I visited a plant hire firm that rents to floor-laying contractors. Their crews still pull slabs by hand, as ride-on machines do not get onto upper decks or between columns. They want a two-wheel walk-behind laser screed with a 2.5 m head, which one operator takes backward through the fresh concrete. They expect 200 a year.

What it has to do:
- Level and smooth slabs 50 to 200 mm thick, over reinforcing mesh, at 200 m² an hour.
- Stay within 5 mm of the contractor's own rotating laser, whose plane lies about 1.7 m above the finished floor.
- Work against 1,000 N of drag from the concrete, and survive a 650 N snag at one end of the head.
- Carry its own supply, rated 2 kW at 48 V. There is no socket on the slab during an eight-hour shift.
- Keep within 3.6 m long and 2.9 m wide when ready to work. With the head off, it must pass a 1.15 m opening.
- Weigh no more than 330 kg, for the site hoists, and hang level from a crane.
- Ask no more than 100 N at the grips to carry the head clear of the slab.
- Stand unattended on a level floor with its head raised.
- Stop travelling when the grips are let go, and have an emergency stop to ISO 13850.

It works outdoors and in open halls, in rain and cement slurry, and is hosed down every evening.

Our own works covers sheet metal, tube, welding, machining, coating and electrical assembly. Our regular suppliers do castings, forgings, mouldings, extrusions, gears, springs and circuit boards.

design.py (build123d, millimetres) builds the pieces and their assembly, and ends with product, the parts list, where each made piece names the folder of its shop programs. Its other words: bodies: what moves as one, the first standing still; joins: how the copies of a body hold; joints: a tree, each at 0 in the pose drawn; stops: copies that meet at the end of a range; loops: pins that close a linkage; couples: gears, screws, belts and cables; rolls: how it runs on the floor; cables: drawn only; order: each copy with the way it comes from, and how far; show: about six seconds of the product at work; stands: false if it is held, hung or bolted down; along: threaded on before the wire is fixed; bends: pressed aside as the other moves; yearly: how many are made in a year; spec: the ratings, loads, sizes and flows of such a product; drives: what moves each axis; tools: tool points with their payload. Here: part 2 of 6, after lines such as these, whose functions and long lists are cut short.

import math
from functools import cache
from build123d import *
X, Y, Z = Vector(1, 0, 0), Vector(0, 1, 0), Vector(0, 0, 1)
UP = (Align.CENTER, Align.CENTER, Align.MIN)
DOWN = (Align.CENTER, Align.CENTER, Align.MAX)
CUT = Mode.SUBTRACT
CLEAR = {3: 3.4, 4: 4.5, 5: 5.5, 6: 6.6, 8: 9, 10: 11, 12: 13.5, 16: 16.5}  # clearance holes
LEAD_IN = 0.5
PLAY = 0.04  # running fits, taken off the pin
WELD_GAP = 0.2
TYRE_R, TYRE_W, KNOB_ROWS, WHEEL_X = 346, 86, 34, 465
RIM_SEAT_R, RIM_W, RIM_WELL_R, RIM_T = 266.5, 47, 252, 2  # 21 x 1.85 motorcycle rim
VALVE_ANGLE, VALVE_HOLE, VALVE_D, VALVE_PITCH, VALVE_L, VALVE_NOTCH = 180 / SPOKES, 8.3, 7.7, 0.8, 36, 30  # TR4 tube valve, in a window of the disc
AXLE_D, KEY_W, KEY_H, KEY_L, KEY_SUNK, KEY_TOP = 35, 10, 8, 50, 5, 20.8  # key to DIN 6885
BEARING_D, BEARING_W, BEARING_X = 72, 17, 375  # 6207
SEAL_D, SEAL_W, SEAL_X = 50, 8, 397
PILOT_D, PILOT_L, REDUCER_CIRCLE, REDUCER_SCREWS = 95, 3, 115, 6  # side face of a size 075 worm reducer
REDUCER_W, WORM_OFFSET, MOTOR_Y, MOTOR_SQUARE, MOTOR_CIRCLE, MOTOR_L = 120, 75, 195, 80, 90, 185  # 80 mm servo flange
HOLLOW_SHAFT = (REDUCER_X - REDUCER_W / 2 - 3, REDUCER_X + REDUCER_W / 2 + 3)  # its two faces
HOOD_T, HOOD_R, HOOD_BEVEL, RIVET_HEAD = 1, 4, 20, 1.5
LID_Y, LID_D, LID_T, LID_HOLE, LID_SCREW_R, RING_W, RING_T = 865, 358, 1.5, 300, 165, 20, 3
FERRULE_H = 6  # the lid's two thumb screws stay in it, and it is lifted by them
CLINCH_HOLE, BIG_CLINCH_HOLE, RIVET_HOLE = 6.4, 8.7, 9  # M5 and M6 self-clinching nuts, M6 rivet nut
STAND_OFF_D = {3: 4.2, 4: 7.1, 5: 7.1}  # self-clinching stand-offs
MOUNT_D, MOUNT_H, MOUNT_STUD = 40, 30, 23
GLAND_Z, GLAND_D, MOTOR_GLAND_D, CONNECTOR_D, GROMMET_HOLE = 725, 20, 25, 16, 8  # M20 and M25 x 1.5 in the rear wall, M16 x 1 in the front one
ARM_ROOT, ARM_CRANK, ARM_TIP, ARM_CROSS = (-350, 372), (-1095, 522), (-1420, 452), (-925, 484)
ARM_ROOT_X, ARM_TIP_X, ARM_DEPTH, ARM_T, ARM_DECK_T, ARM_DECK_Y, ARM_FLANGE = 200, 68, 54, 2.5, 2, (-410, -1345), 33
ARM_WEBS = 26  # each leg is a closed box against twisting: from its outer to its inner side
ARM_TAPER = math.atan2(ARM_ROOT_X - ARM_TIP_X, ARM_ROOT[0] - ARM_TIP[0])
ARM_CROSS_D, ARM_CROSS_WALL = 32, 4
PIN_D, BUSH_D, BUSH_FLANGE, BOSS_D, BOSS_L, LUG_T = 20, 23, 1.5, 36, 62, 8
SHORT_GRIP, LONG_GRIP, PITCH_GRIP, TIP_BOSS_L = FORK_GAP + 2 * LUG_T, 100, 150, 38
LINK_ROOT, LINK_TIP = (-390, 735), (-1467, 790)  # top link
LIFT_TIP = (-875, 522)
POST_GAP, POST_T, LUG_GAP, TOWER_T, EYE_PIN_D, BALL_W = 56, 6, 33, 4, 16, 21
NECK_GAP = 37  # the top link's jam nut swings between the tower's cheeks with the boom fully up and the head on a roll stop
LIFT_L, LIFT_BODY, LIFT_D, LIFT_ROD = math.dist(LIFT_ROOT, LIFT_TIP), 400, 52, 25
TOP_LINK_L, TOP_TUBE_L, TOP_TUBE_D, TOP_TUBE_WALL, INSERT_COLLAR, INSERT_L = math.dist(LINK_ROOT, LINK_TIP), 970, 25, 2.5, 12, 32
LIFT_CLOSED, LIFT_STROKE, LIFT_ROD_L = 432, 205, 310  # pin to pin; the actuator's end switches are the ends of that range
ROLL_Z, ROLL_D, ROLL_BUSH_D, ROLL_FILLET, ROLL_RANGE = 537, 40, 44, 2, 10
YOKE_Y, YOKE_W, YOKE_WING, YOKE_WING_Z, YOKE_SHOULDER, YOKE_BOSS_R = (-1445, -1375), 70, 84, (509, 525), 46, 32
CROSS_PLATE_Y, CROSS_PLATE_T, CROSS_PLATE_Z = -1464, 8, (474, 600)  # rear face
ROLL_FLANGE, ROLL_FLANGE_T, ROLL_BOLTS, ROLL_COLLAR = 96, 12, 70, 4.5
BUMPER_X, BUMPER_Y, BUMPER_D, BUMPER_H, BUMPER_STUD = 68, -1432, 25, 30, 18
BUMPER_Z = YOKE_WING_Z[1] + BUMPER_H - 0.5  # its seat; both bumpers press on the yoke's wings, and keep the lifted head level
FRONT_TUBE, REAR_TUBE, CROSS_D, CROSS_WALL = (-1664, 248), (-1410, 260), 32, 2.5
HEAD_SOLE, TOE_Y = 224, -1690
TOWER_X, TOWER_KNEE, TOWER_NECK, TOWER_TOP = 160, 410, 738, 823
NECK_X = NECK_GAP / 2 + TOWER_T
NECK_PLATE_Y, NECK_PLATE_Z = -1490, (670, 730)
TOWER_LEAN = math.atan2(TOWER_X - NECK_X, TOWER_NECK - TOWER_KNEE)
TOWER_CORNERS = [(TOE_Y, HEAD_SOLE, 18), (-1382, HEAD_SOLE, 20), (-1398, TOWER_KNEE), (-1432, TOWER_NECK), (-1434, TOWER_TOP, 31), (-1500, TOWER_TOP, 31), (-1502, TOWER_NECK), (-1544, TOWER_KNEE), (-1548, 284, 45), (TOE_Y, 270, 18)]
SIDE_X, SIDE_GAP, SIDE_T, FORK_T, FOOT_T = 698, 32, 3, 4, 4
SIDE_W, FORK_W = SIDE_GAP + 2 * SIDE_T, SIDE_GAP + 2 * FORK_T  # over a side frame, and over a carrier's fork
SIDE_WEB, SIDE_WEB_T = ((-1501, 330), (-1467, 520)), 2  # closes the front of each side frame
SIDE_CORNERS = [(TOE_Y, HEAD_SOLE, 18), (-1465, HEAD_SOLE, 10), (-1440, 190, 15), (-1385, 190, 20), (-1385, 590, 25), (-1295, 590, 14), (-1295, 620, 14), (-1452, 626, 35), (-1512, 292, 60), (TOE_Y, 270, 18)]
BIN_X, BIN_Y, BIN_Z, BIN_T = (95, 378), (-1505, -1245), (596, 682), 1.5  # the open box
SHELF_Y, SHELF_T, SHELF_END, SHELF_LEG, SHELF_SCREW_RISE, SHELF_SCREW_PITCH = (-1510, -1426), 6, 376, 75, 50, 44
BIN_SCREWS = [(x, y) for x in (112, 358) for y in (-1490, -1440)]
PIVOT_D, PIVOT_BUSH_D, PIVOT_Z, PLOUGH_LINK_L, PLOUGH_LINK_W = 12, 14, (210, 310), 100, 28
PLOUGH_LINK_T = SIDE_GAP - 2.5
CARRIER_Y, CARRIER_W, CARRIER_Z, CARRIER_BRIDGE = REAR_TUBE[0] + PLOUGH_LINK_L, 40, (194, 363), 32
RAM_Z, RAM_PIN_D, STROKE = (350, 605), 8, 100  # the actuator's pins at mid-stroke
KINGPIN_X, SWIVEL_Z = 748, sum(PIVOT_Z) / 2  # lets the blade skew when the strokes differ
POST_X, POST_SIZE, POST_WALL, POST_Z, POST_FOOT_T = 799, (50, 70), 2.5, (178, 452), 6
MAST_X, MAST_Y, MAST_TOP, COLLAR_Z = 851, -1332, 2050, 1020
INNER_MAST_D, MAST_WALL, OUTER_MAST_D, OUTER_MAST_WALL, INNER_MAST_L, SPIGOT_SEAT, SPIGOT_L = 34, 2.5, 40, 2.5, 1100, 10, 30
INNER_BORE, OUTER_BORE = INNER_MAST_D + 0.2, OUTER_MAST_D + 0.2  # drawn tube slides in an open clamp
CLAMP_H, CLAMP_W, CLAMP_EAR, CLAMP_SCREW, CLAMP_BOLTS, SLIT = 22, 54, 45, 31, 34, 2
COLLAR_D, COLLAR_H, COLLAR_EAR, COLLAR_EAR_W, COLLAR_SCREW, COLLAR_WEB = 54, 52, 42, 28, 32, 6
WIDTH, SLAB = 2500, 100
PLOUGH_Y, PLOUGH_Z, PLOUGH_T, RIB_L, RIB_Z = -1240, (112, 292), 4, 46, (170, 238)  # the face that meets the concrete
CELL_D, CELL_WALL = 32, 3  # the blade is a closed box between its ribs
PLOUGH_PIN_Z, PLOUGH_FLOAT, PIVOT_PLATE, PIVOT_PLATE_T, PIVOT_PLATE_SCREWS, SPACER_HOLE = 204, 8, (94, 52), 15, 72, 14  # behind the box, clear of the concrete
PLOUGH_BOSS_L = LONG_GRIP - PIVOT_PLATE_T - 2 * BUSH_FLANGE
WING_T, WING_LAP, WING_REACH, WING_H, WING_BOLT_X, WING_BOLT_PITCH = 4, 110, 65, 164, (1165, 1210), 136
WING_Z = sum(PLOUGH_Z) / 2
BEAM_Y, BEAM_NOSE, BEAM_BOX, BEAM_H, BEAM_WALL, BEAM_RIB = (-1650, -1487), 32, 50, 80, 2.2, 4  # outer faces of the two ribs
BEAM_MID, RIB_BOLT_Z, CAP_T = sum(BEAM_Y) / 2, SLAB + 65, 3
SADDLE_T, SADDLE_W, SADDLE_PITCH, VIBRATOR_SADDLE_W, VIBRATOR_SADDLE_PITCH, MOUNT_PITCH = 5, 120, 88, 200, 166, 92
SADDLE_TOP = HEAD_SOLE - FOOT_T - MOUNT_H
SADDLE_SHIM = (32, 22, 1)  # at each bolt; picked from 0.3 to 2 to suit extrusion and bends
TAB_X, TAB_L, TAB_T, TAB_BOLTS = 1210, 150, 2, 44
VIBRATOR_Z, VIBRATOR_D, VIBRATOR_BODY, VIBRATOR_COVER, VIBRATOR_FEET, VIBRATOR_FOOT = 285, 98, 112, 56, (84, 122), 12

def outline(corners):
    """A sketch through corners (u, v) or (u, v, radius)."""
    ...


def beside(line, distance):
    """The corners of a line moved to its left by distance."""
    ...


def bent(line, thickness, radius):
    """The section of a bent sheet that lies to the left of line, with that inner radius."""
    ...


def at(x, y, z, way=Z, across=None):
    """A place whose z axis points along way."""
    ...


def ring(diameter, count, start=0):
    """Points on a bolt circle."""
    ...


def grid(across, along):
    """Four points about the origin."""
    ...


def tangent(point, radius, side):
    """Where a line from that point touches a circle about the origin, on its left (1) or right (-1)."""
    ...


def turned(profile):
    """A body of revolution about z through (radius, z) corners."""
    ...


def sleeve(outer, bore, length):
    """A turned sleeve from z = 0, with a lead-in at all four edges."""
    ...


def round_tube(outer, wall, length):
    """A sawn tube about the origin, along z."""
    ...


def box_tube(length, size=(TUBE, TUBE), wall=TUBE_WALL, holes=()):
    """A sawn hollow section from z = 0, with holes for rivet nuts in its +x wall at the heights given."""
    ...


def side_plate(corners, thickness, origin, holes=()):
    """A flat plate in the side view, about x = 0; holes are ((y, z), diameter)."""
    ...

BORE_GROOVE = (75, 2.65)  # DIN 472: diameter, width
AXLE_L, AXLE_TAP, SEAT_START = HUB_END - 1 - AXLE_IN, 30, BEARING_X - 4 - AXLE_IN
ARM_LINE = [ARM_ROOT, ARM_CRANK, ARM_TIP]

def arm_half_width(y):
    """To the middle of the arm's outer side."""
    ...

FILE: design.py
def make_arm_deck():
    root, crank, tip = [Vector(0, y - ARM_CRANK[0], z - ARM_CRANK[1]) for y, z in beside(ARM_LINE, -ARM_DEPTH / 2 - WELD_GAP)]
    rear, front = (root - crank).normalized(), (tip - crank).normalized()
    back, reach = (ARM_DECK_Y[0] - ARM_CRANK[0]) / rear.Y, (ARM_DECK_Y[1] - ARM_CRANK[0]) / front.Y
    edge = lambda way, run: arm_half_width(ARM_CRANK[0] + (crank + way * run).Y) + ARM_T / 2
    ends = [crank + front * reach, crank, crank + rear * back]
    with BuildPart() as deck:
        with BuildSketch(Plane.YZ):
            add(bent([(p.Y, p.Z) for p in ends], ARM_DECK_T, 5))
        extrude(amount=ARM_ROOT_X + ARM_T, both=True)
        with BuildSketch():
            add(outline([(s * (arm_half_width(y) + ARM_T / 2), y - ARM_CRANK[0]) for s, y in ((-1, ARM_ROOT[0]), (-1, ARM_TIP[0]), (1, ARM_TIP[0]), (1, ARM_ROOT[0]))]))
        extrude(amount=300, both=True, mode=Mode.INTERSECT)
        with BuildSketch(Plane(crank, X, X.cross(rear))):  # the fork between the two legs
            add(outline([(ARM_FLANGE - edge(rear, back + 10), back + 10), (ARM_FLANGE - edge(rear, 110), 110, 35), (edge(rear, 110) - ARM_FLANGE, 110, 35), (edge(rear, back + 10) - ARM_FLANGE, back + 10)]))
        extrude(amount=10, both=True, mode=CUT)
        with BuildSketch(Plane(crank, X, X.cross(front))):  # the window in the nose
            add(outline([(ARM_FLANGE - edge(front, 55), 55, 25), (edge(front, 55) - ARM_FLANGE, 55, 25), (edge(front, 215) - ARM_FLANGE, 215, 25), (ARM_FLANGE - edge(front, 215), 215, 25)]))
        extrude(amount=10, both=True, mode=CUT)
    return deck.part


ARM_CROSS_L = 2 * (arm_half_width(ARM_CROSS[0]) - ARM_WEBS) - ARM_T / math.cos(ARM_TAPER)  # on its axis


def make_arm_cross_tube():
    with BuildPart() as tube:
        add(round_tube(ARM_CROSS_D, ARM_CROSS_WALL, ARM_CROSS_L + ARM_CROSS_D))
        for s in (-1, 1):
            split(bisect_by=Plane((0, 0, s * ARM_CROSS_L / 2), z_dir=(math.sin(ARM_TAPER), 0, -s * math.cos(ARM_TAPER))))
    return tube.part


def make_root_boss():
    return sleeve(BOSS_D, BUSH_D, BOSS_L)


def make_tip_boss():
    return sleeve(BOSS_D, PIN_D, TIP_BOSS_L)


def make_lift_lug():
    with BuildPart() as lug:
        with BuildSketch(Plane.YZ):
            SlotCenterPoint(((LIFT_TIP[0] - ARM_CROSS[0]) / 2, (LIFT_TIP[1] - ARM_CROSS[1]) / 2), (0, 0), 48)
            Circle(ARM_CROSS_D / 2 + WELD_GAP, mode=CUT)
            with Locations((LIFT_TIP[0] - ARM_CROSS[0], LIFT_TIP[1] - ARM_CROSS[1])):
                Circle(EYE_PIN_D / 2, mode=CUT)
        extrude(amount=POST_T / 2, both=True)
    return lug.part


PIN_GROOVE = {20: (19, 1.3), 16: (15.2, 1.1)}  # DIN 471: diameter, width
PIN_HEAD, PIN_HEAD_T, PIN_TAIL, PIN_FLOAT = 8, 4, 5, 0.8


def headed_pin(diameter, grip):
    """A pivot pin with a groove for its retaining ring; its head bears on z = 0."""
    r, head, (floor, width) = (diameter - PLAY) / 2, (diameter + PIN_HEAD) / 2, PIN_GROOVE[diameter]
    groove, end = -grip - PIN_FLOAT, -grip - PIN_TAIL
    return turned([(0, PIN_HEAD_T), (head - 1, PIN_HEAD_T), (head, PIN_HEAD_T - 1), (head, 0), (r, 0), (r, groove), (floor / 2, groove), (floor / 2, groove - width), (r, groove - width), (r, end + 1), (r - 1, end), (0, end)])


def make_short_pin():
    return headed_pin(PIN_D, SHORT_GRIP)


def make_long_pin():
    return headed_pin(PIN_D, LONG_GRIP)


def make_pitch_pin():
    return headed_pin(PIN_D, PITCH_GRIP)


def make_post_pin():
    return headed_pin(EYE_PIN_D, POST_GAP + 2 * POST_T)


def make_lug_pin():
    return headed_pin(EYE_PIN_D, LUG_GAP + 2 * POST_T)


POST_SPACER, NECK_SPACER = ((25, CLEAR[16], (gap - BALL_W) / 2) for gap in (POST_GAP, NECK_GAP))


def make_post_spacer():
    return sleeve(*POST_SPACER)


def make_neck_spacer():
    return sleeve(*NECK_SPACER)


def make_top_link_tube():
    return round_tube(TOP_TUBE_D, TOP_TUBE_WALL, TOP_TUBE_L)


def link_insert():
    collar, spigot = TOP_TUBE_D / 2, TOP_TUBE_D / 2 - TOP_TUBE_WALL - WELD_GAP / 2
    return turned([(8, 0), (collar - LEAD_IN, 0), (collar, LEAD_IN), (collar, INSERT_COLLAR), (spigot, INSERT_COLLAR), (spigot, INSERT_L - LEAD_IN), (spigot - LEAD_IN, INSERT_L), (8, INSERT_L)])


def make_right_hand_insert():
    return link_insert()  # M16 through


def make_left_hand_insert():
    return link_insert()  # M16 left-hand through, so that turning the tube sets the head's pitch


# Roll pivot

YOKE_L = YOKE_Y[1] - YOKE_Y[0]
ROLL_PIN_L = YOKE_Y[1] + (ROLL_BUSH_D - ROLL_D) / 2 + 0.3 - CROSS_PLATE_Y - ROLL_FLANGE_T
ROLL_STUB, ROLL_COLLAR_D = ROLL_FLANGE_T + CROSS_PLATE_T - 1, 56
STOP_EDGE, STOP_TOE = YOKE_SHOULDER - 9, -1441  # x and y at which a stop plate begins to overhang the yoke's shoulder
PITCH_BORE = (ARM_TIP[1] - ROLL_Z, YOKE_Y[1] - ARM_TIP[0])  # in the yoke's y and z


def make_yoke():
    """Built with the roll bore along z, and its y upward. The wings press the bumpers, and the shoulders end the roll."""
    roll, edge = math.radians(ROLL_RANGE), 3
    step = edge + (BUMPER_Z - ROLL_Z - edge - (YOKE_SHOULDER - edge) * math.sin(roll)) / math.cos(roll)
    low, (under, over) = PITCH_BORE[0] - 22, (z - ROLL_Z for z in YOKE_WING_Z)
    half = [(YOKE_W / 2, low, 3), (YOKE_W / 2, under, 9), (YOKE_WING, under, 3), (YOKE_WING, over, 3), (YOKE_SHOULDER, over, 9), (YOKE_SHOULDER, step, edge), (STOP_EDGE, step, 9), (YOKE_BOSS_R / 2, YOKE_BOSS_R, 20)]
    with BuildPart() as yoke:
        extrude(outline(half + [(-u, v, r) for u, v, r in half[::-1]]), amount=YOKE_L)
        Hole(ROLL_BUSH_D / 2)
        with Locations(at(0, *PITCH_BORE, X)):
            Cylinder(BUSH_D / 2, YOKE_W, mode=CUT)
        chamfer(yoke.edges().filter_by(GeomType.CIRCLE).filter_by(lambda e: e.is_closed), LEAD_IN)
    return yoke.part


def make_roll_pin():
    r, stub, collar = (ROLL_D - PLAY) / 2, ROLL_D / 2, ROLL_COLLAR_D / 2
    with BuildPart() as pin:
        add(turned([(0, -ROLL_STUB), (stub - 1, -ROLL_STUB), (stub, 1 - ROLL_STUB), (stub, 0), (collar, 0), (collar, ROLL_COLLAR), (r, ROLL_COLLAR, ROLL_FILLET), (r, ROLL_PIN_L - 1), (r - 1, ROLL_PIN_L), (0, ROLL_PIN_L)]))
        with Locations((0, 0, ROLL_PIN_L)):
            Hole(6, AXLE_TAP)  # M12
    return pin.part


def make_roll_flange():
    with BuildPart() as flange:
        with BuildSketch():
            RectangleRounded(ROLL_FLANGE, ROLL_FLANGE, 12)
            Circle(ROLL_D / 2 + WELD_GAP, mode=CUT)
            with Locations(*grid(ROLL_BOLTS, ROLL_BOLTS)):
                Circle(5, mode=CUT)  # M10
        extrude(amount=ROLL_FLANGE_T)
    return flange.part


# Head frame


def tower_face(z):
    """The x of a cheek's outer face on its slope."""
    return TOWER_X - (z - TOWER_KNEE) * math.tan(TOWER_LEAN)


TOWER_OUT, TOWER_RISE = Vector(math.cos(TOWER_LEAN), 0, math.sin(TOWER_LEAN)), Vector(-math.sin(TOWER_LEAN), 0, math.cos(TOWER_LEAN))
SHELF_ROOT = Vector(tower_face(BIN_Z[0] - SHELF_T), sum(SHELF_Y) / 2, BIN_Z[0] - SHELF_T)
SHELF_SCREWS = [SHELF_ROOT + TOWER_RISE * SHELF_SCREW_RISE + Y * k * SHELF_SCREW_PITCH / 2 for k in (-1, 1)]
TUBE_HOLES = [(place, CROSS_D + 2 * WELD_GAP) for place in (FRONT_TUBE, REAR_TUBE)]
CROSS_L = 2 * SIDE_X + SIDE_W + 8
MOUNT_Y = [BEAM_MID + k * MOUNT_PITCH / 2 for k in (-1, 1)]


@cache
def tower_cheek():
    line = [(TOWER_X, HEAD_SOLE - 1), (TOWER_X, TOWER_KNEE), (NECK_X, TOWER_NECK), (NECK_X, TOWER_TOP + 1)]
    with BuildPart() as cheek:
        with BuildSketch(Plane((0, 0, -REAR_TUBE[1]), X, -Y)):
            add(bent(line, TOWER_T, 8))
        extrude(amount=400, both=True)
        add(side_plate(TOWER_CORNERS, 4 * TOWER_X, REAR_TUBE, [*TUBE_HOLES, (LINK_TIP, CLEAR[16])]), mode=Mode.INTERSECT)
    return cheek.part


def make_left_tower_cheek():
    with BuildPart() as cheek:
        add(tower_cheek())
        with Locations(*[Plane(p - Vector(0, *REAR_TUBE), Y, TOWER_OUT) for p in SHELF_SCREWS]):
            Hole(CLEAR[6] / 2, TOWER_T + 1)
    return cheek.part


def make_right_tower_cheek():
    with BuildPart() as cheek:
        add(mirror(tower_cheek(), Plane.YZ, mode=Mode.PRIVATE))
    return cheek.part


def between_cheeks(heights):
    """The outline of a plate that ties the two cheeks, about the roll axis."""
    edge = [(tower_face(z) - TOWER_T / math.cos(TOWER_LEAN) - WELD_GAP, z - ROLL_Z) for z in heights]
    return outline(edge + [(-u, v) for u, v in edge[::-1]])


def make_cross_plate():
    with BuildPart() as plate:
        with BuildSketch():
            add(between_cheeks(CROSS_PLATE_Z))
            Circle(ROLL_D / 2 + WELD_GAP, mode=CUT)
            with Locations(*grid(ROLL_BOLTS, ROLL_BOLTS)):
                Circle(CLEAR[10] / 2, mode=CUT)
        extrude(amount=CROSS_PLATE_T)
    return plate.part


def make_neck_plate():
    with BuildPart() as plate:
        extrude(between_cheeks(NECK_PLATE_Z), amount=TOWER_T, dir=Z)
    return plate.part


def make_stop_plate():
    """Lies in the corner of cross plate and cheek. It carries a bumper, and lands on the yoke's shoulder."""
    inner, flange, outer = (x - BUMPER_X for x in (STOP_EDGE, ROLL_FLANGE / 2 + 4, tower_face(BUMPER_Z + LUG_T) - TOWER_T / math.cos(TOWER_LEAN) - WELD_GAP / 2))
    front, toe, rear = CROSS_PLATE_Y - BUMPER_Y, STOP_TOE - BUMPER_Y, BUMPER_D / 2 + 4
    with BuildPart() as plate:
        with BuildSketch():
            add(outline([(flange, front), (outer, front), (outer, rear), (inner, rear, 3), (inner, toe, 3), (flange, toe, 2)]))
            Circle(CLEAR[6] / 2, mode=CUT)
        extrude(amount=LUG_T / 2, both=True)
    return plate.part


def make_cross_tube():
    return round_tube(CROSS_D, CROSS_WALL, CROSS_L)


def make_side_plate():
    return side_plate(SIDE_CORNERS, SIDE_T, REAR_TUBE, [*TUBE_HOLES, *[((REAR_TUBE[0], z), PIVOT_D) for z in PIVOT_Z], ((CARRIER_Y, RAM_Z[1]), RAM_PIN_D)])


def make_side_web():
    with BuildPart() as web:
        Box(SIDE_GAP - WELD_GAP, SIDE_WEB_T, math.dist(*SIDE_WEB), align=UP)
    return web.part


def make_frame_foot():
    with BuildPart() as foot:
        with BuildSketch():
            RectangleRounded(SIDE_W + 18, MOUNT_PITCH + MOUNT_D + 4, 8)
            with Locations((0, -MOUNT_PITCH / 2), (0, MOUNT_PITCH / 2)):
                Circle(CLEAR[8] / 2, mode=CUT)
        extrude(amount=FOOT_T)
    return foot.part


def make_bin_shelf():
    leg = TOWER_RISE * SHELF_LEG
    with BuildPart() as shelf:
        with BuildSketch(Plane.XZ):
            add(bent([(leg.X, leg.Z), (0, 0), (SHELF_END - SHELF_ROOT.X, 0)], SHELF_T, 14))
        extrude(amount=(SHELF_Y[1] - SHELF_Y[0]) / 2, both=True)
        with Locations(*[Plane(p - SHELF_ROOT, Y, TOWER_OUT) for p in SHELF_SCREWS]):
            Cylinder(CLEAR[6] / 2, SHELF_T, align=UP, mode=CUT)
        with Locations(*[(x - SHELF_ROOT.X, y - SHELF_ROOT.Y, SHELF_T) for x, y in BIN_SCREWS]):
            Hole(CLEAR[6] / 2, SHELF_T)
    return shelf.part


BIN_MID = (sum(BIN_X) / 2, sum(BIN_Y) / 2)


def make_bin():
    """An open tray: four walls folded up from one blank, with a relief in each corner."""
    a, b, height, corner = (BIN_X[1] - BIN_X[0]) / 2, (BIN_Y[1] - BIN_Y[0]) / 2, BIN_Z[1] - BIN_Z[0], 2 * BIN_T + 0.5
    with BuildPart() as tray:
        for plane, half, run in ((Plane.XZ, a, b), (Plane.YZ, b, a)):
            with BuildSketch(plane):
                add(bent([(-half, height), (-half, 0), (half, 0), (half, height)], BIN_T, BIN_T))
            extrude(amount=run - corner, both=True)
        with Locations(*[(x - BIN_MID[0], y - BIN_MID[1], BIN_T) for x, y in BIN_SCREWS]):
            Hole(CLEAR[6] / 2, BIN_T)
    return tray.part


# Plough lift


def make_plough_link():
    with BuildPart() as link:
        with BuildSketch():
            SlotCenterToCenter(PLOUGH_LINK_L, PLOUGH_LINK_W)
            with GridLocations(PLOUGH_LINK_L, 0, 2, 1):
                Circle(PIVOT_BUSH_D / 2, mode=CUT)
        extrude(amount=PLOUGH_LINK_T)
        chamfer(link.edges().filter_by(GeomType.CIRCLE).filter_by(lambda e: e.is_closed), LEAD_IN)
    return link.part


CARRIER_PINS = [(z - SWIVEL_Z, PIVOT_D) for z in PIVOT_Z] + [(RAM_Z[0] - SWIVEL_Z, RAM_PIN_D)]


def make_carrier():
    """Two forks back to back and the swivel's boss; built with its y upward and its x outward."""
    low, high = (z - SWIVEL_Z for z in CARRIER_Z)
    outer, inner, bridge, boss, reach = FORK_W / 2, SIDE_GAP / 2, CARRIER_BRIDGE / 2, BOSS_L / 2, KINGPIN_X - SIDE_X
    fork = lambda end, root: [(outer, end, 1), (inner, end, 1), (inner, root, 7), (-inner, root, 7), (-inner, end, 1), (-outer, end, 1)]
    with BuildPart() as carrier:
        extrude(outline([*fork(high, bridge), *fork(low, -bridge)[::-1], (outer, -boss, 7), (reach + 20, -boss, 3), (reach + 20, boss, 3), (outer, boss, 7)]), amount=CARRIER_W / 2, both=True)
        for v, diameter in CARRIER_PINS:
            with Locations(at(0, v, 0, X)):
                Cylinder(diameter / 2, FORK_W, mode=CUT)
        with Locations(at(reach, 0, 0, Y)):
            Cylinder(BUSH_D / 2, BOSS_L, mode=CUT)
        chamfer(carrier.edges().filter_by(GeomType.CIRCLE).filter_by(lambda e: abs(e.radius - BUSH_D / 2) < 0.01), LEAD_IN)
    return carrier.part


def make_mast_post():
    with BuildPart() as post:
        add(box_tube(POST_Z[1] - POST_Z[0], POST_SIZE, POST_WALL))
        with Locations(at(0, 0, PLOUGH_PIN_Z - POST_Z[0], Y)):
            Cylinder(BOSS_D / 2, POST_SIZE[1], mode=CUT)
    return post.part


def make_swivel_lug():
    eye, reach, rear = 17, POST_X - POST_SIZE[0] / 2 - KINGPIN_X, MAST_Y + POST_SIZE[1] / 2 - POST_WALL - 1.5 - CARRIER_Y
    root = [(reach, rear - 40), (reach, rear)]
    with BuildPart() as lug:
        with BuildSketch():
            Circle(eye)
            Polygon(tangent(root[0], eye, -1), *root, tangent(root[1], eye, 1), align=None)
            Circle(PIN_D / 2, mode=CUT)
        extrude(amount=LUG_T / 2, both=True)
    return lug.part


def make_post_cap():
    with BuildPart() as cap:
        with BuildSketch():
            RectangleRounded(POST_SIZE[0] - 2, POST_SIZE[1] - 2, 3)
            with GridLocations(0, CLAMP_BOLTS, 1, 2):
                Circle(4, mode=CUT)  # M8
        extrude(amount=LUG_T)
    return cap.part


def make_post_foot():
    a, b, reach = POST_SIZE[0] / 2, POST_SIZE[1] / 2, MAST_X - POST_X
    with BuildPart() as foot:
        with BuildSketch():
            add(outline([(-a, -b, 4), (a + 4, -b, 10), (reach + 26, -24, 18), (reach + 26, 24, 18), (a + 4, b, 10), (-a, b, 4)]))
            Circle(5, mode=CUT)  # drain
            with Locations((reach, 0)):
                Circle(CLEAR[8] / 2, mode=CUT)
        extrude(amount=POST_FOOT_T)
    return foot.part


def make_plough_boss():
    return sleeve(BOSS_D - WELD_GAP, BUSH_D, PLOUGH_BOSS_L)


SPIGOT_TAP = 18


def make_mast_spigot():
    seat, r, top = INNER_MAST_D / 2 + 2, INNER_MAST_D / 2 - MAST_WALL - 0.2, SPIGOT_SEAT + SPIGOT_L
    with BuildPart() as spigot:
        add(turned([(0, 0), (seat - LEAD_IN, 0), (seat, LEAD_IN), (seat, SPIGOT_SEAT), (r, SPIGOT_SEAT), (r, top - 2), (r - 2, top), (0, top)]))
        Cylinder(4, SPIGOT_TAP, align=UP, mode=CUT)  # M8
    return spigot.part


def clamp_plan():
    tail, half = POST_X - MAST_X - 16, CLAMP_W / 2
    return outline([(tail, -half, 5), (CLAMP_EAR, -half, 5), (CLAMP_EAR, half, 5), (tail, half, 5)])


def make_mast_clamp():
    reach, half, plan = MAST_X - POST_X, CLAMP_W / 2, clamp_plan()
    with BuildPart() as clamp:
        with BuildSketch():
            add(plan)
            Circle(INNER_BORE / 2, mode=CUT)
            with Locations((-reach, -CLAMP_BOLTS / 2), (-reach, CLAMP_BOLTS / 2)):
                Circle(CLEAR[8] / 2, mode=CUT)
            Rectangle(CLAMP_EAR, SLIT, align=(Align.MIN, Align.CENTER), mode=CUT)
        extrude(amount=CLAMP_H / 2, both=True)
        with Locations(at(CLAMP_SCREW, 0, 0, Y)):
            Cylinder(CLEAR[8] / 2, half, align=UP, mode=CUT)
            Cylinder(4, half, align=DOWN, mode=CUT)  # M8
    return clamp.part


def collar_plan():
    with BuildSketch() as plan:
        Circle(COLLAR_D / 2)
        Rectangle(COLLAR_EAR, COLLAR_EAR_W, align=(Align.MIN, Align.CENTER))
        fillet(plan.vertices().filter_by_position(Axis.X, 1, COLLAR_D / 2), 7)
        fillet(plan.vertices().group_by(Axis.X)[-1], 2)
    return plan.sketch


def make_mast_collar():
    """Grips the inner tube below z = 0 and the outer tube above. The cross slit lets the lever free the inner tube alone."""
    with BuildPart() as collar:
        with BuildSketch():
            add(collar_plan())
            Circle(INNER_BORE / 2, mode=CUT)
            Rectangle(COLLAR_EAR, SLIT, align=(Align.MIN, Align.CENTER), mode=CUT)
        extrude(amount=COLLAR_H / 2, both=True)
        Cylinder(OUTER_BORE / 2, COLLAR_H / 2, align=UP, mode=CUT)
        with Locations((COLLAR_WEB, 0, 0)):
            Box(COLLAR_EAR, COLLAR_D, SLIT, align=(Align.MIN, Align.CENTER, Align.CENTER), mode=CUT)
        with Locations(*[at(COLLAR_SCREW, 0, k * COLLAR_H / 4, Y) for k in (-1, 1)]):
            Cylinder(CLEAR[6] / 2, COLLAR_EAR_W, align=UP, mode=CUT)
            Cylinder(3, COLLAR_EAR_W, align=DOWN, mode=CUT)  # M6
    return collar.part


def make_inner_mast():
    return round_tube(INNER_MAST_D, MAST_WALL, INNER_MAST_L)


def make_outer_mast():
    return round_tube(OUTER_MAST_D, OUTER_MAST_WALL, MAST_TOP - COLLAR_Z)


# Plough and beam

WING_BOLTS = [(x, WING_Z + k * WING_BOLT_PITCH / 2) for x in WING_BOLT_X for k in (-1, 1)]
PLOUGH_H, PLOUGH_HOLE = PLOUGH_Z[1] - PLOUGH_Z[0], PIN_D + PIN_HEAD + PLOUGH_FLOAT + 2  # the pin's head floats in that hole of the back wall
LOWER_RIB, UPPER_RIB = ([z - PLOUGH_Z[0] + k * PLOUGH_T / 2 for k in (-1, 1)] for z in RIB_Z)  # under and over each
PLOUGH_SECTION = [(0, 0), (0, PLOUGH_H), (-PLOUGH_T, PLOUGH_H), (-PLOUGH_T, UPPER_RIB[1]), (-RIB_L, UPPER_RIB[1]), (-RIB_L, UPPER_RIB[0]), (-CELL_D, UPPER_RIB[0]),
                  (-CELL_D, LOWER_RIB[1]), (-RIB_L, LOWER_RIB[1]), (-RIB_L, LOWER_RIB[0]), (-PLOUGH_T, LOWER_RIB[0]),
                  (-PLOUGH_T, 8), (-24, 8), (-24, 4)]  # the heel rises behind the cutting edge
PLOUGH_CELL = [(-CELL_WALL, LOWER_RIB[1]), (-CELL_WALL, UPPER_RIB[0]), (CELL_WALL - CELL_D, UPPER_RIB[0]), (CELL_WALL - CELL_D, LOWER_RIB[1])]
PLATE_SCREWS = [(s * POST_X + k * PIVOT_PLATE_SCREWS / 2, PLOUGH_PIN_Z) for s in (-1, 1) for k in (-1, 1)]
PLATE_SPACER, PLOUGH_SLOT = (SPACER_HOLE - 0.2, CLEAR[8], CELL_D - CELL_WALL), PIN_D + 0.1


def make_plough():
    face = Plane((0, 0, -PLOUGH_Z[0]), X, -Y)
    with BuildPart() as plough:
        with BuildSketch(Plane.YZ):
            add(outline(PLOUGH_SECTION))
            add(outline(PLOUGH_CELL), mode=CUT)
        extrude(amount=WIDTH / 2, both=True)
        with BuildSketch(face):
            with Locations(*[(s * x, z) for s in (-1, 1) for x, z in WING_BOLTS], *PLATE_SCREWS):
                Circle(CLEAR[8] / 2)
        extrude(amount=PLOUGH_T, mode=CUT)
        with BuildSketch(face.offset(CELL_D)):
            with Locations((-POST_X, PLOUGH_PIN_Z), (POST_X, PLOUGH_PIN_Z)):
                Circle(PLOUGH_HOLE / 2)
            with Locations(*PLATE_SCREWS):
                Circle(SPACER_HOLE / 2)
        extrude(amount=-CELL_WALL, mode=CUT)
    return plough.part


def make_plough_cap():
    return side_plate([(0, LOWER_RIB[0], 2), (0, UPPER_RIB[1], 2), (-CELL_D, UPPER_RIB[1], 2), (-CELL_D, LOWER_RIB[0], 2)], CAP_T, (0, 0))


def make_plate_spacer():
    """Keeps a plate's screw from crushing the blade's box."""
    return sleeve(*PLATE_SPACER)


def pivot_plate(slot):
    with BuildPart() as plate:
        with BuildSketch():
            RectangleRounded(*PIVOT_PLATE, 12)
            if slot:
                SlotCenterToCenter(slot, PLOUGH_SLOT, mode=CUT)
            else:
                Circle(PIN_D / 2, mode=CUT)
            with GridLocations(PIVOT_PLATE_SCREWS, 0, 2, 1):
                Circle(4, mode=CUT)  # M8
        extrude(amount=PIVOT_PLATE_T)
    return plate.part


def make_pivot_plate():
    return pivot_plate(0)


def make_slotted_plate():
    return pivot_plate(PLOUGH_FLOAT)  # hardened; opposite strokes take 3.1 of the slot


def make_plough_wing():
    with BuildPart() as wing:
        with BuildSketch():
            add(bent([(-WING_LAP, 0), (0, 0), (WING_REACH, WING_REACH)], WING_T, 4))
        extrude(amount=WING_H / 2, both=True)
        with Locations(*[at(x - WIDTH / 2, 0, z - WING_Z, Y) for x, z in WING_BOLTS]):
            Cylinder(CLEAR[8] / 2, WING_T, align=UP, mode=CUT)
    return wing.part


BEAM_W = BEAM_Y[1] - BEAM_Y[0]
BEAM_HULL = [(0, 0), (BEAM_W + 8, 0), (BEAM_W + BEAM_NOSE, BEAM_BOX - 4), (BEAM_W + BEAM_NOSE, BEAM_BOX)]
BEAM_SECTION = [*BEAM_HULL, (BEAM_W, BEAM_BOX), (BEAM_W, BEAM_H - 3), (BEAM_W - 1.5, BEAM_H), (BEAM_W - BEAM_RIB, BEAM_H), (BEAM_W - BEAM_RIB, BEAM_BOX),  # the bevels clear the saddles' bends
                *[(BEAM_W / 2 - u, BEAM_BOX + v) for u, v in ((0, 0), (0, 8), (BEAM_RIB, 8), (BEAM_RIB, 0))], (BEAM_RIB, BEAM_BOX), (BEAM_RIB, BEAM_H), (1.5, BEAM_H), (0, BEAM_H - 3)]
BEAM_CELLS = [[(a, BEAM_WALL), (b, BEAM_WALL), (c, BEAM_BOX - BEAM_WALL), (a, BEAM_BOX - BEAM_WALL)] for a, b, c in ((BEAM_WALL, BEAM_W / 2 - BEAM_RIB, BEAM_W / 2 - BEAM_RIB), (BEAM_W / 2 - 1, BEAM_W + 6, BEAM_W + BEAM_NOSE - 3))]
SADDLE_BOLT_X = [s * SIDE_X + k * SADDLE_PITCH / 2 for s in (-1, 1) for k in (-1, 1)] + [k * VIBRATOR_SADDLE_PITCH / 2 for k in (-1, 1)]
TAB_BOLT_X = [s * TAB_X + k * TAB_BOLTS / 2 for s in (-1, 1) for k in (-1, 1)]


def make_beam():
    with BuildPart() as beam:
        with BuildSketch(Plane.YZ):
            add(outline(BEAM_SECTION))
            for cell in BEAM_CELLS:
                add(outline(cell), mode=CUT)
        extrude(amount=WIDTH / 2, both=True)
        with Locations(*[at(x, 0, RIB_BOLT_Z - SLAB, Y) for x in SADDLE_BOLT_X]):
            Cylinder(CLEAR[8] / 2, BEAM_W, align=UP, mode=CUT)
        with Locations(*[at(x, 0, RIB_BOLT_Z - SLAB, Y) for x in TAB_BOLT_X]):
            Cylinder(CLEAR[6] / 2, BEAM_RIB, align=UP, mode=CUT)
    return beam.part


def make_beam_cap():
    return side_plate(BEAM_HULL + [(0, BEAM_BOX)], CAP_T, (0, 0))


def make_beam_tab():
    with BuildPart() as tab:
        with BuildSketch(Plane.YZ):
            add(bent([(-40, 1), (0, 1), (0, BEAM_H + 4), (16, BEAM_H + 4)], TAB_T, TAB_T))
        extrude(amount=TAB_L / 2, both=True)
        with Locations(*[at(k * TAB_BOLTS / 2, 0, RIB_BOLT_Z - SLAB, Y) for k in (-1, 1)]):
            Cylinder(CLEAR[6] / 2, TAB_T, align=DOWN, mode=CUT)
    return tab.part


def saddle(width, pitch, holes, window):
    """Straddles the beam's ribs; its top lies on z = 0."""
    half, drop = BEAM_W / 2 + SADDLE_SHIM[2] + SADDLE_T, SADDLE_TOP - SLAB - BEAM_BOX - 1
    with BuildPart() as body:
        with BuildSketch(Plane.YZ):
            add(bent([(half, -drop), (half, 0), (-half, 0), (-half, -drop)], SADDLE_T, 1.5 * SADDLE_T))
        extrude(amount=width / 2, both=True)
        with BuildSketch():
            RectangleRounded(*window, 8)
            with Locations(*holes):
                Circle(CLEAR[8] / 2)
        extrude(amount=-SADDLE_T, mode=CUT)
        with Locations(*[at(k * pitch / 2, 0, RIB_BOLT_Z - SADDLE_TOP, Y) for k in (-1, 1)]):
            Cylinder(CLEAR[8] / 2, 2 * half, mode=CUT)
    return body.part


def make_mount_saddle():
    return saddle(SADDLE_W, SADDLE_PITCH, [(0, y - BEAM_MID) for y in MOUNT_Y], (60, 44))


def make_vibrator_saddle():
    return saddle(VIBRATOR_SADDLE_W, VIBRATOR_SADDLE_PITCH, grid(*VIBRATOR_FEET), (50, 80))


def make_saddle_shim():
    with BuildPart() as shim:
        with BuildSketch():
            RectangleRounded(*SADDLE_SHIM[:2], 2)
            Circle(CLEAR[8] / 2, mode=CUT)
        extrude(amount=SADDLE_SHIM[2])
    return shim.part


# Standard parts

ACROSS_FLATS = {4: 7, 5: 8, 6: 10, 8: 13, 10: 16, 12: 18, 16: 24, 20: 24, 22: 27}
WASHER_T = {6: 1.6, 10: 2}

PITCH = {3: 0.5, 4: 0.7, 5: 0.8, 6: 1, 8: 1.25, 10: 1.5, 12: 1.75, 16: 2}


def hexagon(flats, height, bore=0):
    with BuildPart() as head:
        with BuildSketch():
            RegularPolygon(flats / 2, 6, major_radius=False)
        extrude(amount=height)
        add(turned([(0, 0), (flats * 0.6, 0), (flats * 0.6, height - flats * 0.07), (flats * 0.48, height), (0, height)]), mode=Mode.INTERSECT)
        if bore:
            Hole(bore / 2)
    return head.part


def screw(head, d, length, key=0, key_depth=0):
    """A head on z = 0 with its shank and hexagon socket."""
    with BuildPart() as body:
        add(head)
        add(turned([(0, 0), (0, -length), (d / 2 - 0.5, -length), (d / 2, 0.5 - length), (d / 2, 0)]))
        if key:
            with BuildSketch(Plane.XY.offset(head.bounding_box().max.Z)):
                RegularPolygon(key / 2, 6, major_radius=False)
            extrude(amount=-key_depth, mode=CUT)
    return body.part


@cache
def hex_bolt(d, length):
    return screw(hexagon(ACROSS_FLATS[d], {6: 4, 8: 5.3, 10: 6.4, 12: 7.5, 16: 10}[d]), d, length)


@cache
def cap_screw(d, length):
    r, key = {3: (2.75, 2.5), 4: (3.5, 3), 5: (4.25, 4), 6: (5, 5), 8: (6.5, 6)}[d]
    return screw(turned([(0, 0), (r, 0), (r, 0.9 * d), (r - 0.1 * d, d), (0, d)]), d, length, key, 0.55 * d)


@cache
def button_screw(d, length):
    r, height, key = {5: (4.75, 2.75, 3), 6: (5.25, 3.3, 4), 8: (7, 4.4, 5)}[d]
    return screw(turned([(0, 0), (r, 0), (r, 0.6 * height, 0.5 * height), (0.45 * r, height), (0, height)]), d, length, key, 0.6 * height)


@cache
def lock_nut(d):
    flats, (height, overall) = ACROSS_FLATS[d], {4: (3.2, 5), 5: (4.7, 6.2), 6: (5.2, 7), 8: (6.8, 9.2), 10: (8.4, 11.4), 16: (14.8, 19.6)}[d]
    with BuildPart() as nut:
        add(hexagon(flats, height))
        Cylinder(0.45 * flats, overall, align=UP)
        Hole(d / 2)
    return nut.part


@cache
def shoulder_screw(d):
    """ISO 7379; the shoulder's end lies on z = 0."""
    thread, tail, neck, neck_l, head, height, key, depth = {8: (6, 11, 4.58, 2.6, 13, 5.5, 4, 3.3), 12: (10, 16, 7.91, 3, 18, 8, 6, 4.9)}[d]
    top, point = FORK_W + height, 0.6 * PITCH[thread]
    with BuildPart() as body:
        add(turned([(0, -tail), (thread / 2 - point, -tail), (thread / 2, point - tail), (thread / 2, -neck_l), (neck / 2, -neck_l), (neck / 2, 0), (0.47 * d, 0), (d / 2, 0.03 * d), (d / 2, FORK_W - 2), (0.47 * d, FORK_W - 2),
                    (0.47 * d, FORK_W), (head / 2, FORK_W), (head / 2, top - 0.04 * head), (0.46 * head, top), (0, top)]))
        with BuildSketch(Plane.XY.offset(top)):
            RegularPolygon(key / 2, 6, major_radius=False)
        extrude(amount=-depth, mode=CUT)
    return body.part


@cache
def flanged_bush(bore, outer, length, flange, mouth=0.5):
    wall, tight = (outer - bore) / 2, (outer + 0.05) / 2  # in a reamed seat
    return turned([(bore / 2, wall - length), (outer / 2 - 0.3, wall - length), (tight, wall - length + 0.6), (tight, 0), (flange / 2, 0), (flange / 2, wall), (bore / 2 + mouth, wall), (bore / 2, wall - mouth)])


@cache
def spiral_ring(d):
    floor, width = PIN_GROOVE[d]
    with BuildPart() as clip:
        with BuildSketch():
            Circle(floor / 2 + 2.3)
            Circle(floor / 2, mode=CUT)
            Rectangle(0.8, d, align=(Align.CENTER, Align.MAX), mode=CUT)  # between the ends of its turns
        extrude(amount=width - 0.1)
    return clip.part


def raceway(r):
    return [(r, BEARING_W / 2 - 4), (r - 3, BEARING_W / 2, 5), (r, BEARING_W / 2 + 4)]


def bore_circlip():
    with BuildPart() as clip:
        with BuildSketch():
            Circle(BORE_GROOVE[0] / 2)
            with Locations((0, -1.3)):
                Circle(BORE_GROOVE[0] / 2 - 5.1, mode=CUT)
            Rectangle(9.6, BORE_GROOVE[0], align=(Align.CENTER, Align.MAX), mode=CUT)
        extrude(amount=2.5)
    return clip.part


def parallel_key():
    with BuildPart() as key:
        with BuildSketch(Plane.YZ.offset(AXLE_D / 2 - KEY_SUNK)):
            SlotOverall(KEY_L, KEY_W, rotation=90)
        extrude(amount=KEY_H)
    return key.part


def shaft_seal():
    r, out = SEAL_D / 2, BEARING_D / 2 + 0.1
    return turned([(r - 0.3, 1), (r + 3, 0), (r + 3, SEAL_W - 2), (out - 2, SEAL_W - 2), (out - 2, 0), (out, 0), (out, SEAL_W), (r - 0.1, SEAL_W), (r + 1, SEAL_W - 3)])


def v_ring():
    """Stretched onto the plough boss, whose end lies on z = 0; its lip presses on the plate."""
    r = (BOSS_D - WELD_GAP) / 2 - 0.3
    return turned([(r, 0), (r, 4.3), (r + 4, 4.3), (r + 4, 1.2), (r + 1.6, 0.6), (r + 4.4, -1.4), (r + 3.8, -2.1)])


def foam_seal(inside, tape):
    """Tape laid round a rectangle under a cover at z = 0, at its free thickness."""
    width, thickness = tape
    with BuildPart() as seal:
        with BuildSketch():
            RectangleRounded(inside[0] + 2 * width, inside[1] + 2 * width, width / 2)
            Rectangle(*inside, mode=CUT)
        extrude(amount=-thickness)
    return seal.part


def clinch_nut(d=5):
    hole, body, height = {5: (CLINCH_HOLE, 8.7, 2), 6: (BIG_CLINCH_HOLE, 11, 4)}[d]
    return turned([(d / 2, -0.9), (hole / 2, -0.9), (hole / 2, 0), (body / 2, 0), (body / 2, height), (d / 2, height)])


def stand_off(d, length):
    return washer(d, STAND_OFF_D[d], length)


def rivet_nut():
    return turned([(3, -14), (4.5, -14), (4.5, 0), (6.5, 0), (6.5, RIVET_HEAD), (3.6, RIVET_HEAD), (3.6, -7.5), (3, -7.5)])


THUMB_STUD, CLAMP_STUD, CASTOR_STUD, DOG_POINT = 14, 50, 16, (5.5, 4)


def thumb_screw():
    with BuildPart() as head:
        Cylinder(10, 4, align=UP)
        with PolarLocations(10, 24):
            Box(0.8, 1, 4, align=UP, mode=CUT)
    return screw(head.part, 5, THUMB_STUD)


def lid_ferrule():
    return turned([(2.55, 0.1 - LID_T), (CLINCH_HOLE / 2, 0.1 - LID_T), (CLINCH_HOLE / 2, 0), (5.5, 0), (5.5, FERRULE_H), (2.55, FERRULE_H)])


def star_knob(stud):
    with BuildPart() as knob:
        Cylinder(8, 14, align=UP)
        with BuildSketch(Plane.XY.offset(13)):
            Circle(20)
            with PolarLocations(22, 7):
                Circle(6, mode=CUT)
        extrude(amount=12)
    return screw(knob.part, 8, stud)


def castor_knob():
    """Its point enters the leg, and the shoulder behind it presses the leg against the socket."""
    with BuildPart() as knob:
        add(star_knob(CASTOR_STUD))
        with Locations((0, 0, -CASTOR_STUD)):
            Cylinder(DOG_POINT[0] / 2, DOG_POINT[1], align=DOWN)
    return knob.part


def clamping_lever():
    with BuildPart() as lever:
        add(turned([(0, 0), (5, 0), (5, 4), (7, 4), (7, 26, 2), (0, 26)]))
        with Locations(at(0, 0, 19, Vector(0.94, 0, 0.34))):
            Box(11, 7, 63, align=UP)
    return screw(lever.part, 6, 25)


def cable_gland(d, bore):
    with BuildPart() as gland:
        add(hexagon(d + 4, 5))
        add(turned([(0, -10), (d / 2, -10), (d / 2, 0), (d / 2 + 1, 0), (d / 2 + 1, d + 4, 5), (0, d + 4)]))
        Hole(bore / 2)
    return gland.part


def panel_socket():
    with BuildPart() as socket:
        add(hexagon(CONNECTOR_D + 4, 3))
        add(turned([(0, -10), (CONNECTOR_D / 2, -10), (CONNECTOR_D / 2, 10), (0, 10)]))
        Hole(4)
    return socket.part


def lead_plug():
    r = CONNECTOR_D / 2
    return turned([(r, 4), (r + 2, 4), (r + 2, 15, 1), (r - 1, 15), (r - 1, 26, 2), (4, 26), (4, 10), (r, 10)])


def washer(bore, outer, thickness):
    return turned([(bore / 2, 0), (outer / 2, 0), (outer / 2, thickness), (bore / 2, thickness)])


def grommet(panel):
    """The panel lies under z = 0."""
    r = GROMMET_HOLE / 2
    return turned([(2.5, 2), (r + 2, 2, 1), (r + 2, 0), (r, 0), (r, -panel), (r + 1, -panel), (r - 0.5, -panel - 2.5), (2.5, -panel - 2.5)])


def tube_plug(outer, wall):
    """Its three thin ribs are larger than the bore, and fold back in it."""
    rib, body = outer / 2 - wall + 0.25, outer / 2 - wall - 1.5
    ribs = [corner for z in (-12, -8, -4) for corner in ((body, z - 0.8), (rib, z - 0.8), (rib, z), (body, z))]
    return turned([(0, 0), (body - 1.2, 0), (body - 1.2, -15), (body, -15), *ribs, (body, 0), (outer / 2, 0), (outer / 2, 1.5, 1), (0, 1.5)])


def mount_plate():
    return screw(turned([(0, 0), (MOUNT_D / 2 - 0.3, 0), (MOUNT_D / 2 - 0.3, 2), (0, 2)]), 8, MOUNT_STUD)


def bumper_plate():
    return screw(turned([(0, 0), (BUMPER_D / 2 - 0.3, 0), (BUMPER_D / 2 - 0.3, 2), (0, 2)]), 6, BUMPER_STUD)


def bumper():
    return turned([(0, 2), (BUMPER_D / 2, 2), (BUMPER_D / 2, BUMPER_H), (0, BUMPER_H)])


EYE_SIZE, BALL_D, STUD_END, STUD_THREAD = (42, 15), 28.58, 66, 40


def rod_end():
    """Its bore runs along y, and its stud points to -z."""
    neck = -BALL_D / 4 - EYE_SIZE[0] / 4
    with BuildPart() as body:
        with Locations(at(0, 0, 0, Y)):
            Cylinder(EYE_SIZE[0] / 2, EYE_SIZE[1])
        fillet(body.edges().filter_by(GeomType.CIRCLE), 2.25)
        add(turned([(0, neck), (9.3, neck), (9, -23), (8, STUD_THREAD - STUD_END), (8, 2 - STUD_END), (6.6, -STUD_END), (0, -STUD_END)]))
        with Locations(*[at(0, s * EYE_SIZE[1] / 2, 0, Y) for s in (-1, 1)]):
            Cylinder(16.3, 1.5, mode=CUT)
        Sphere(BALL_D / 2 + 0.03, mode=CUT)
    return body.part


def rod_end_ball():
    with BuildPart() as ball:
        Sphere(BALL_D / 2)
        Box(BALL_D, BALL_W, BALL_D, mode=Mode.INTERSECT)
        with Locations(at(0, 0, 0, Y)):
            Cylinder(EYE_PIN_D / 2, BALL_W, mode=CUT)
    return ball.part


# Bought units


def rim_line(t):
    """Half of the rim's section (radius, z), t inside the face that the tyre meets."""
    return [(RIM_WELL_R - t, 9 + t / 2), (RIM_SEAT_R - t, 13 + t / 2), (RIM_SEAT_R - t, RIM_W / 2 + t), (RIM_SEAT_R + 14, RIM_W / 2 + t)]


VALVE_SEAT = Rot(0, 0, VALVE_ANGLE) * at(RIM_WELL_R, 0, 0, -X)


def wheel_rim():
    half = rim_line(0) + rim_line(RIM_T)[::-1]
    with BuildPart() as rim:
        add(turned(half + [(r, -z) for r, z in half[::-1]]))
        with Locations(VALVE_SEAT):
            Cylinder(VALVE_HOLE / 2, 4 * RIM_T, mode=CUT)
    return rim.part


def tyre_valve():
    return turned([(1.5, -2), (8, -2), (8, 0), (VALVE_D / 2, 0), (VALVE_D / 2, VALVE_L), (1.5, VALVE_L)])


def valve_cap():
    return turned([(VALVE_D / 2, -8), (5, -8), (5, 2, 1), (0, 2), (0, 0), (VALVE_D / 2, 0)])


def tyre():
    crown, flank, bead = TYRE_R - 11, TYRE_W / 2 - 4, RIM_W / 2
    half = [(crown, 24, 22), (RIM_SEAT_R + 38, flank + 2, 30), (RIM_SEAT_R + 15, bead), (RIM_SEAT_R, bead), (RIM_SEAT_R, bead - 9), (RIM_SEAT_R + 17, bead - 7), (RIM_SEAT_R + 38, flank - 5, 24), (crown - 7, 20, 18)]
    knob = lambda a, b: [(crown - 5, a), (TYRE_R - max(abs(a) - 12, 0) / 3, a), (TYRE_R - max(abs(b) - 12, 0) / 3, b), (crown - 5, b)]
    shoulder = lambda s: [(crown - 9, s * 23), (TYRE_R - 6, s * 27), (TYRE_R - 16, s * TYRE_W / 2), (crown - 24, s * (flank - 3))]
    rows = [[knob(-10, 10), shoulder(1), shoulder(-1)], [knob(4, 22), knob(-22, -4)]]
    with BuildPart() as rubber:
        add(turned(half + [(r, -z, *rest) for r, z, *rest in half[::-1]]))
        for k, row in enumerate(rows):
            for corners in row:
                block = revolve(Plane.XZ * outline(corners), Axis.Z, 3.2, mode=Mode.PRIVATE)
                with PolarLocations(0, KNOB_ROWS, k * 180 / KNOB_ROWS - 1.6):
                    add(block)
    return rubber.part


REDUCER_HOLES, MOTOR_HOLES = ring(REDUCER_CIRCLE, REDUCER_SCREWS), ring(MOTOR_CIRCLE, 4, 45)
HUB_SCREW = at(-15, -6, -12, -Y)


def reducer_case():
    with BuildPart() as case:
        with Locations(at(0, 0, 0, X)):
            Cylinder(76, REDUCER_W - 16)
            Cylinder(68, REDUCER_W)
            Cylinder(PILOT_D / 2, REDUCER_W + 2 * PILOT_L)
        with Locations((0, 0, WORM_OFFSET)):
            Box(88, 172, 88)
            with GridLocations(16, 0, 5, 1):
                Box(4, 172, 100)  # cooling ribs
        with Locations(at(0, 86, WORM_OFFSET, Y)):
            Cylinder(42, MOTOR_Y - 100, align=UP)  # planetary first stage
        with Locations(at(0, MOTOR_Y, WORM_OFFSET, Y)):
            Box(MOTOR_SQUARE + 6, MOTOR_SQUARE + 6, 16, align=DOWN)
            Cylinder(35, 3.5, align=DOWN, mode=CUT)
            Cylinder(14.1, MOTOR_Y + 72, align=DOWN, mode=CUT)
            Cylinder(25, 21, align=DOWN, mode=CUT)
            with Locations(HUB_SCREW):
                Cylinder(5, MOTOR_SQUARE, align=UP, mode=CUT)  # the key reaches the clamping hub here
            with Locations(*MOTOR_HOLES):
                Cylinder(3, 16, align=DOWN, mode=CUT)
        with Locations(at(0, 0, 0, X)):
            Cylinder(25.05, 2 * REDUCER_W, mode=CUT)
            Cylinder(WORM_OFFSET - 8, 40, mode=CUT)
        with Locations(at(REDUCER_W / 2, 0, 0, -X), at(-REDUCER_W / 2, 0, 0, X)):
            with Locations(*REDUCER_HOLES):
                Cylinder(4, 18, align=UP, mode=CUT)
    return case.part


def reducer_output():
    with BuildPart() as wheel:
        Cylinder(25, HOLLOW_SHAFT[1] - HOLLOW_SHAFT[0])
        Cylinder(WORM_OFFSET - 9, 38)
        Torus(WORM_OFFSET, 14.3, mode=CUT)  # the worm's throat
        Hole(AXLE_D / 2)
        Box(KEY_TOP, KEY_W, 2 * REDUCER_W, align=(Align.MIN, Align.CENTER, Align.CENTER), mode=CUT)
    return wheel.part


def reducer_input():
    with BuildPart() as worm:
        add(turned([(0, -MOTOR_Y - 71), (14, -MOTOR_Y - 71), (14, -20), (23, -20), (23, -4), (9.5, -4), (9.5, -38), (0, -38)]))
        with Locations(HUB_SCREW):
            Cylinder(4.6, 20, align=UP, mode=CUT)
            Cylinder(CLEAR[5] / 2, 6, align=DOWN, mode=CUT)
            Cylinder(2.5, 30, align=DOWN, mode=CUT)
        with Locations((0, 0, -4)):
            Box(12.3, 6, 34, align=(Align.MIN, Align.CENTER, Align.MAX), mode=CUT)
            Box(24, 1.5, 17, align=(Align.MAX, Align.CENTER, Align.MAX), mode=CUT)
    return worm.part


MOTOR_PLUGS, PLUG_REACH = (MOTOR_L - 50, MOTOR_L - 15), 56  # power with brake, then encoder


def motor_case():
    with BuildPart() as case:
        with BuildSketch():
            RectangleRounded(MOTOR_SQUARE, MOTOR_SQUARE, 4)
            with Locations(*MOTOR_HOLES):
                Circle(CLEAR[6] / 2, mode=CUT)
        extrude(amount=10)
        with BuildSketch(Plane.XY.offset(10)):
            RectangleRounded(MOTOR_SQUARE, MOTOR_SQUARE, 4)
            with Locations(*ring(MOTOR_CIRCLE + 12, 4, 45)):
                Circle(13.5, mode=CUT)
        extrude(amount=MOTOR_L - 42)  # stator and brake
        Cylinder(34, MOTOR_L, align=UP)  # encoder cap
        Cylinder(34.98, 3, align=DOWN)
        with Locations(*[at(0, 0, z, -Y) for z in MOTOR_PLUGS]):
            Cylinder(9, PLUG_REACH, align=UP)
        add(turned([(0, -3), (9.55, -3), (9.55, 20), (23.5, 20), (23.5, 104), (9.55, 104), (9.55, 160), (0, 160)]), mode=CUT)
    return case.part


def motor_rotor():
    with BuildPart() as rotor:
        add(turned([(0, -35), (9.5, -35), (9.5, 21), (23, 21), (23, 103), (9.5, 103), (9.5, 159), (0, 159)]))
        with Locations((0, 0, -6)):
            Box(12, 6, 26, align=(Align.MIN, Align.CENTER, Align.MAX))  # key
    return rotor.part


LIFT_PLUG = (45, 32)  # along and off its axis


def lift_case():
    with BuildPart() as case:
        add(turned([(0, 24), (LIFT_D / 2, 24, 4), (LIFT_D / 2, 170), (LIFT_D / 2 - 3, 173), (LIFT_D / 2 - 3, LIFT_BODY - 14), (LIFT_D / 2 - 1, LIFT_BODY - 14), (LIFT_D / 2 - 1, LIFT_BODY, 3), (LIFT_ROD / 2 + 0.05, LIFT_BODY), (LIFT_ROD / 2 + 0.05, LIFT_CLOSED - LIFT_ROD_L), (0, LIFT_CLOSED - LIFT_ROD_L)]))
        Box(BALL_W - 0.4, 30, 25, align=UP)
        with Locations(at(0, 0, 0, X)):
            Cylinder(16, BALL_W - 0.4)
            Cylinder(EYE_PIN_D / 2 + 0.02, BALL_W, mode=CUT)
        with Locations(at(0, 0, LIFT_PLUG[0], Y)):
            Cylinder(6, LIFT_PLUG[1], align=UP)  # cable outlet
    return case.part


def actuator_rod(diameter, length, eye_d, eye_w, hole):
    """Its eye lies on the origin, and the rod runs to -z."""
    with BuildPart() as rod:
        Cylinder(diameter / 2, length, align=DOWN)
        with Locations(at(0, 0, 0, X)):
            Cylinder(eye_d / 2, eye_w)
            Cylinder(hole / 2, eye_w, mode=CUT)
    return rod.part


RAM_MOTOR, RAM_TUBE_END, RAM_PLUG = 40, 188, (46, 8)


def ram_case():
    with BuildPart() as case:
        with BuildSketch(Plane.XY.offset(18)):
            with Locations((0, -RAM_MOTOR / 2)):
                SlotCenterToCenter(RAM_MOTOR, 44, rotation=90)
        extrude(amount=26)  # gearbox
        fillet(case.edges().group_by(Axis.Z)[0], 3)
        Box(SIDE_GAP - 1, 18, 19, align=UP)
        add(turned([(0, 40), (17, 40), (17, RAM_TUBE_END - 12), (18.5, RAM_TUBE_END - 12), (18.5, RAM_TUBE_END), (0, RAM_TUBE_END)]))
        with Locations((0, -RAM_MOTOR, 40)):
            Cylinder(18, 64, align=UP)  # motor, brake and potentiometer
        with Locations((0, -RAM_PLUG[0], RAM_PLUG[1])):
            Cylinder(6, 12, align=UP)  # cable outlet
        with Locations(at(0, 0, 0, X)):
            Cylinder(9, SIDE_GAP - 1)
            Cylinder(RAM_PIN_D / 2 + 0.02, SIDE_GAP, mode=CUT)
        with Locations((0, 0, 42)):
            Cylinder(10.05, RAM_TUBE_END, align=UP, mode=CUT)
    return case.part
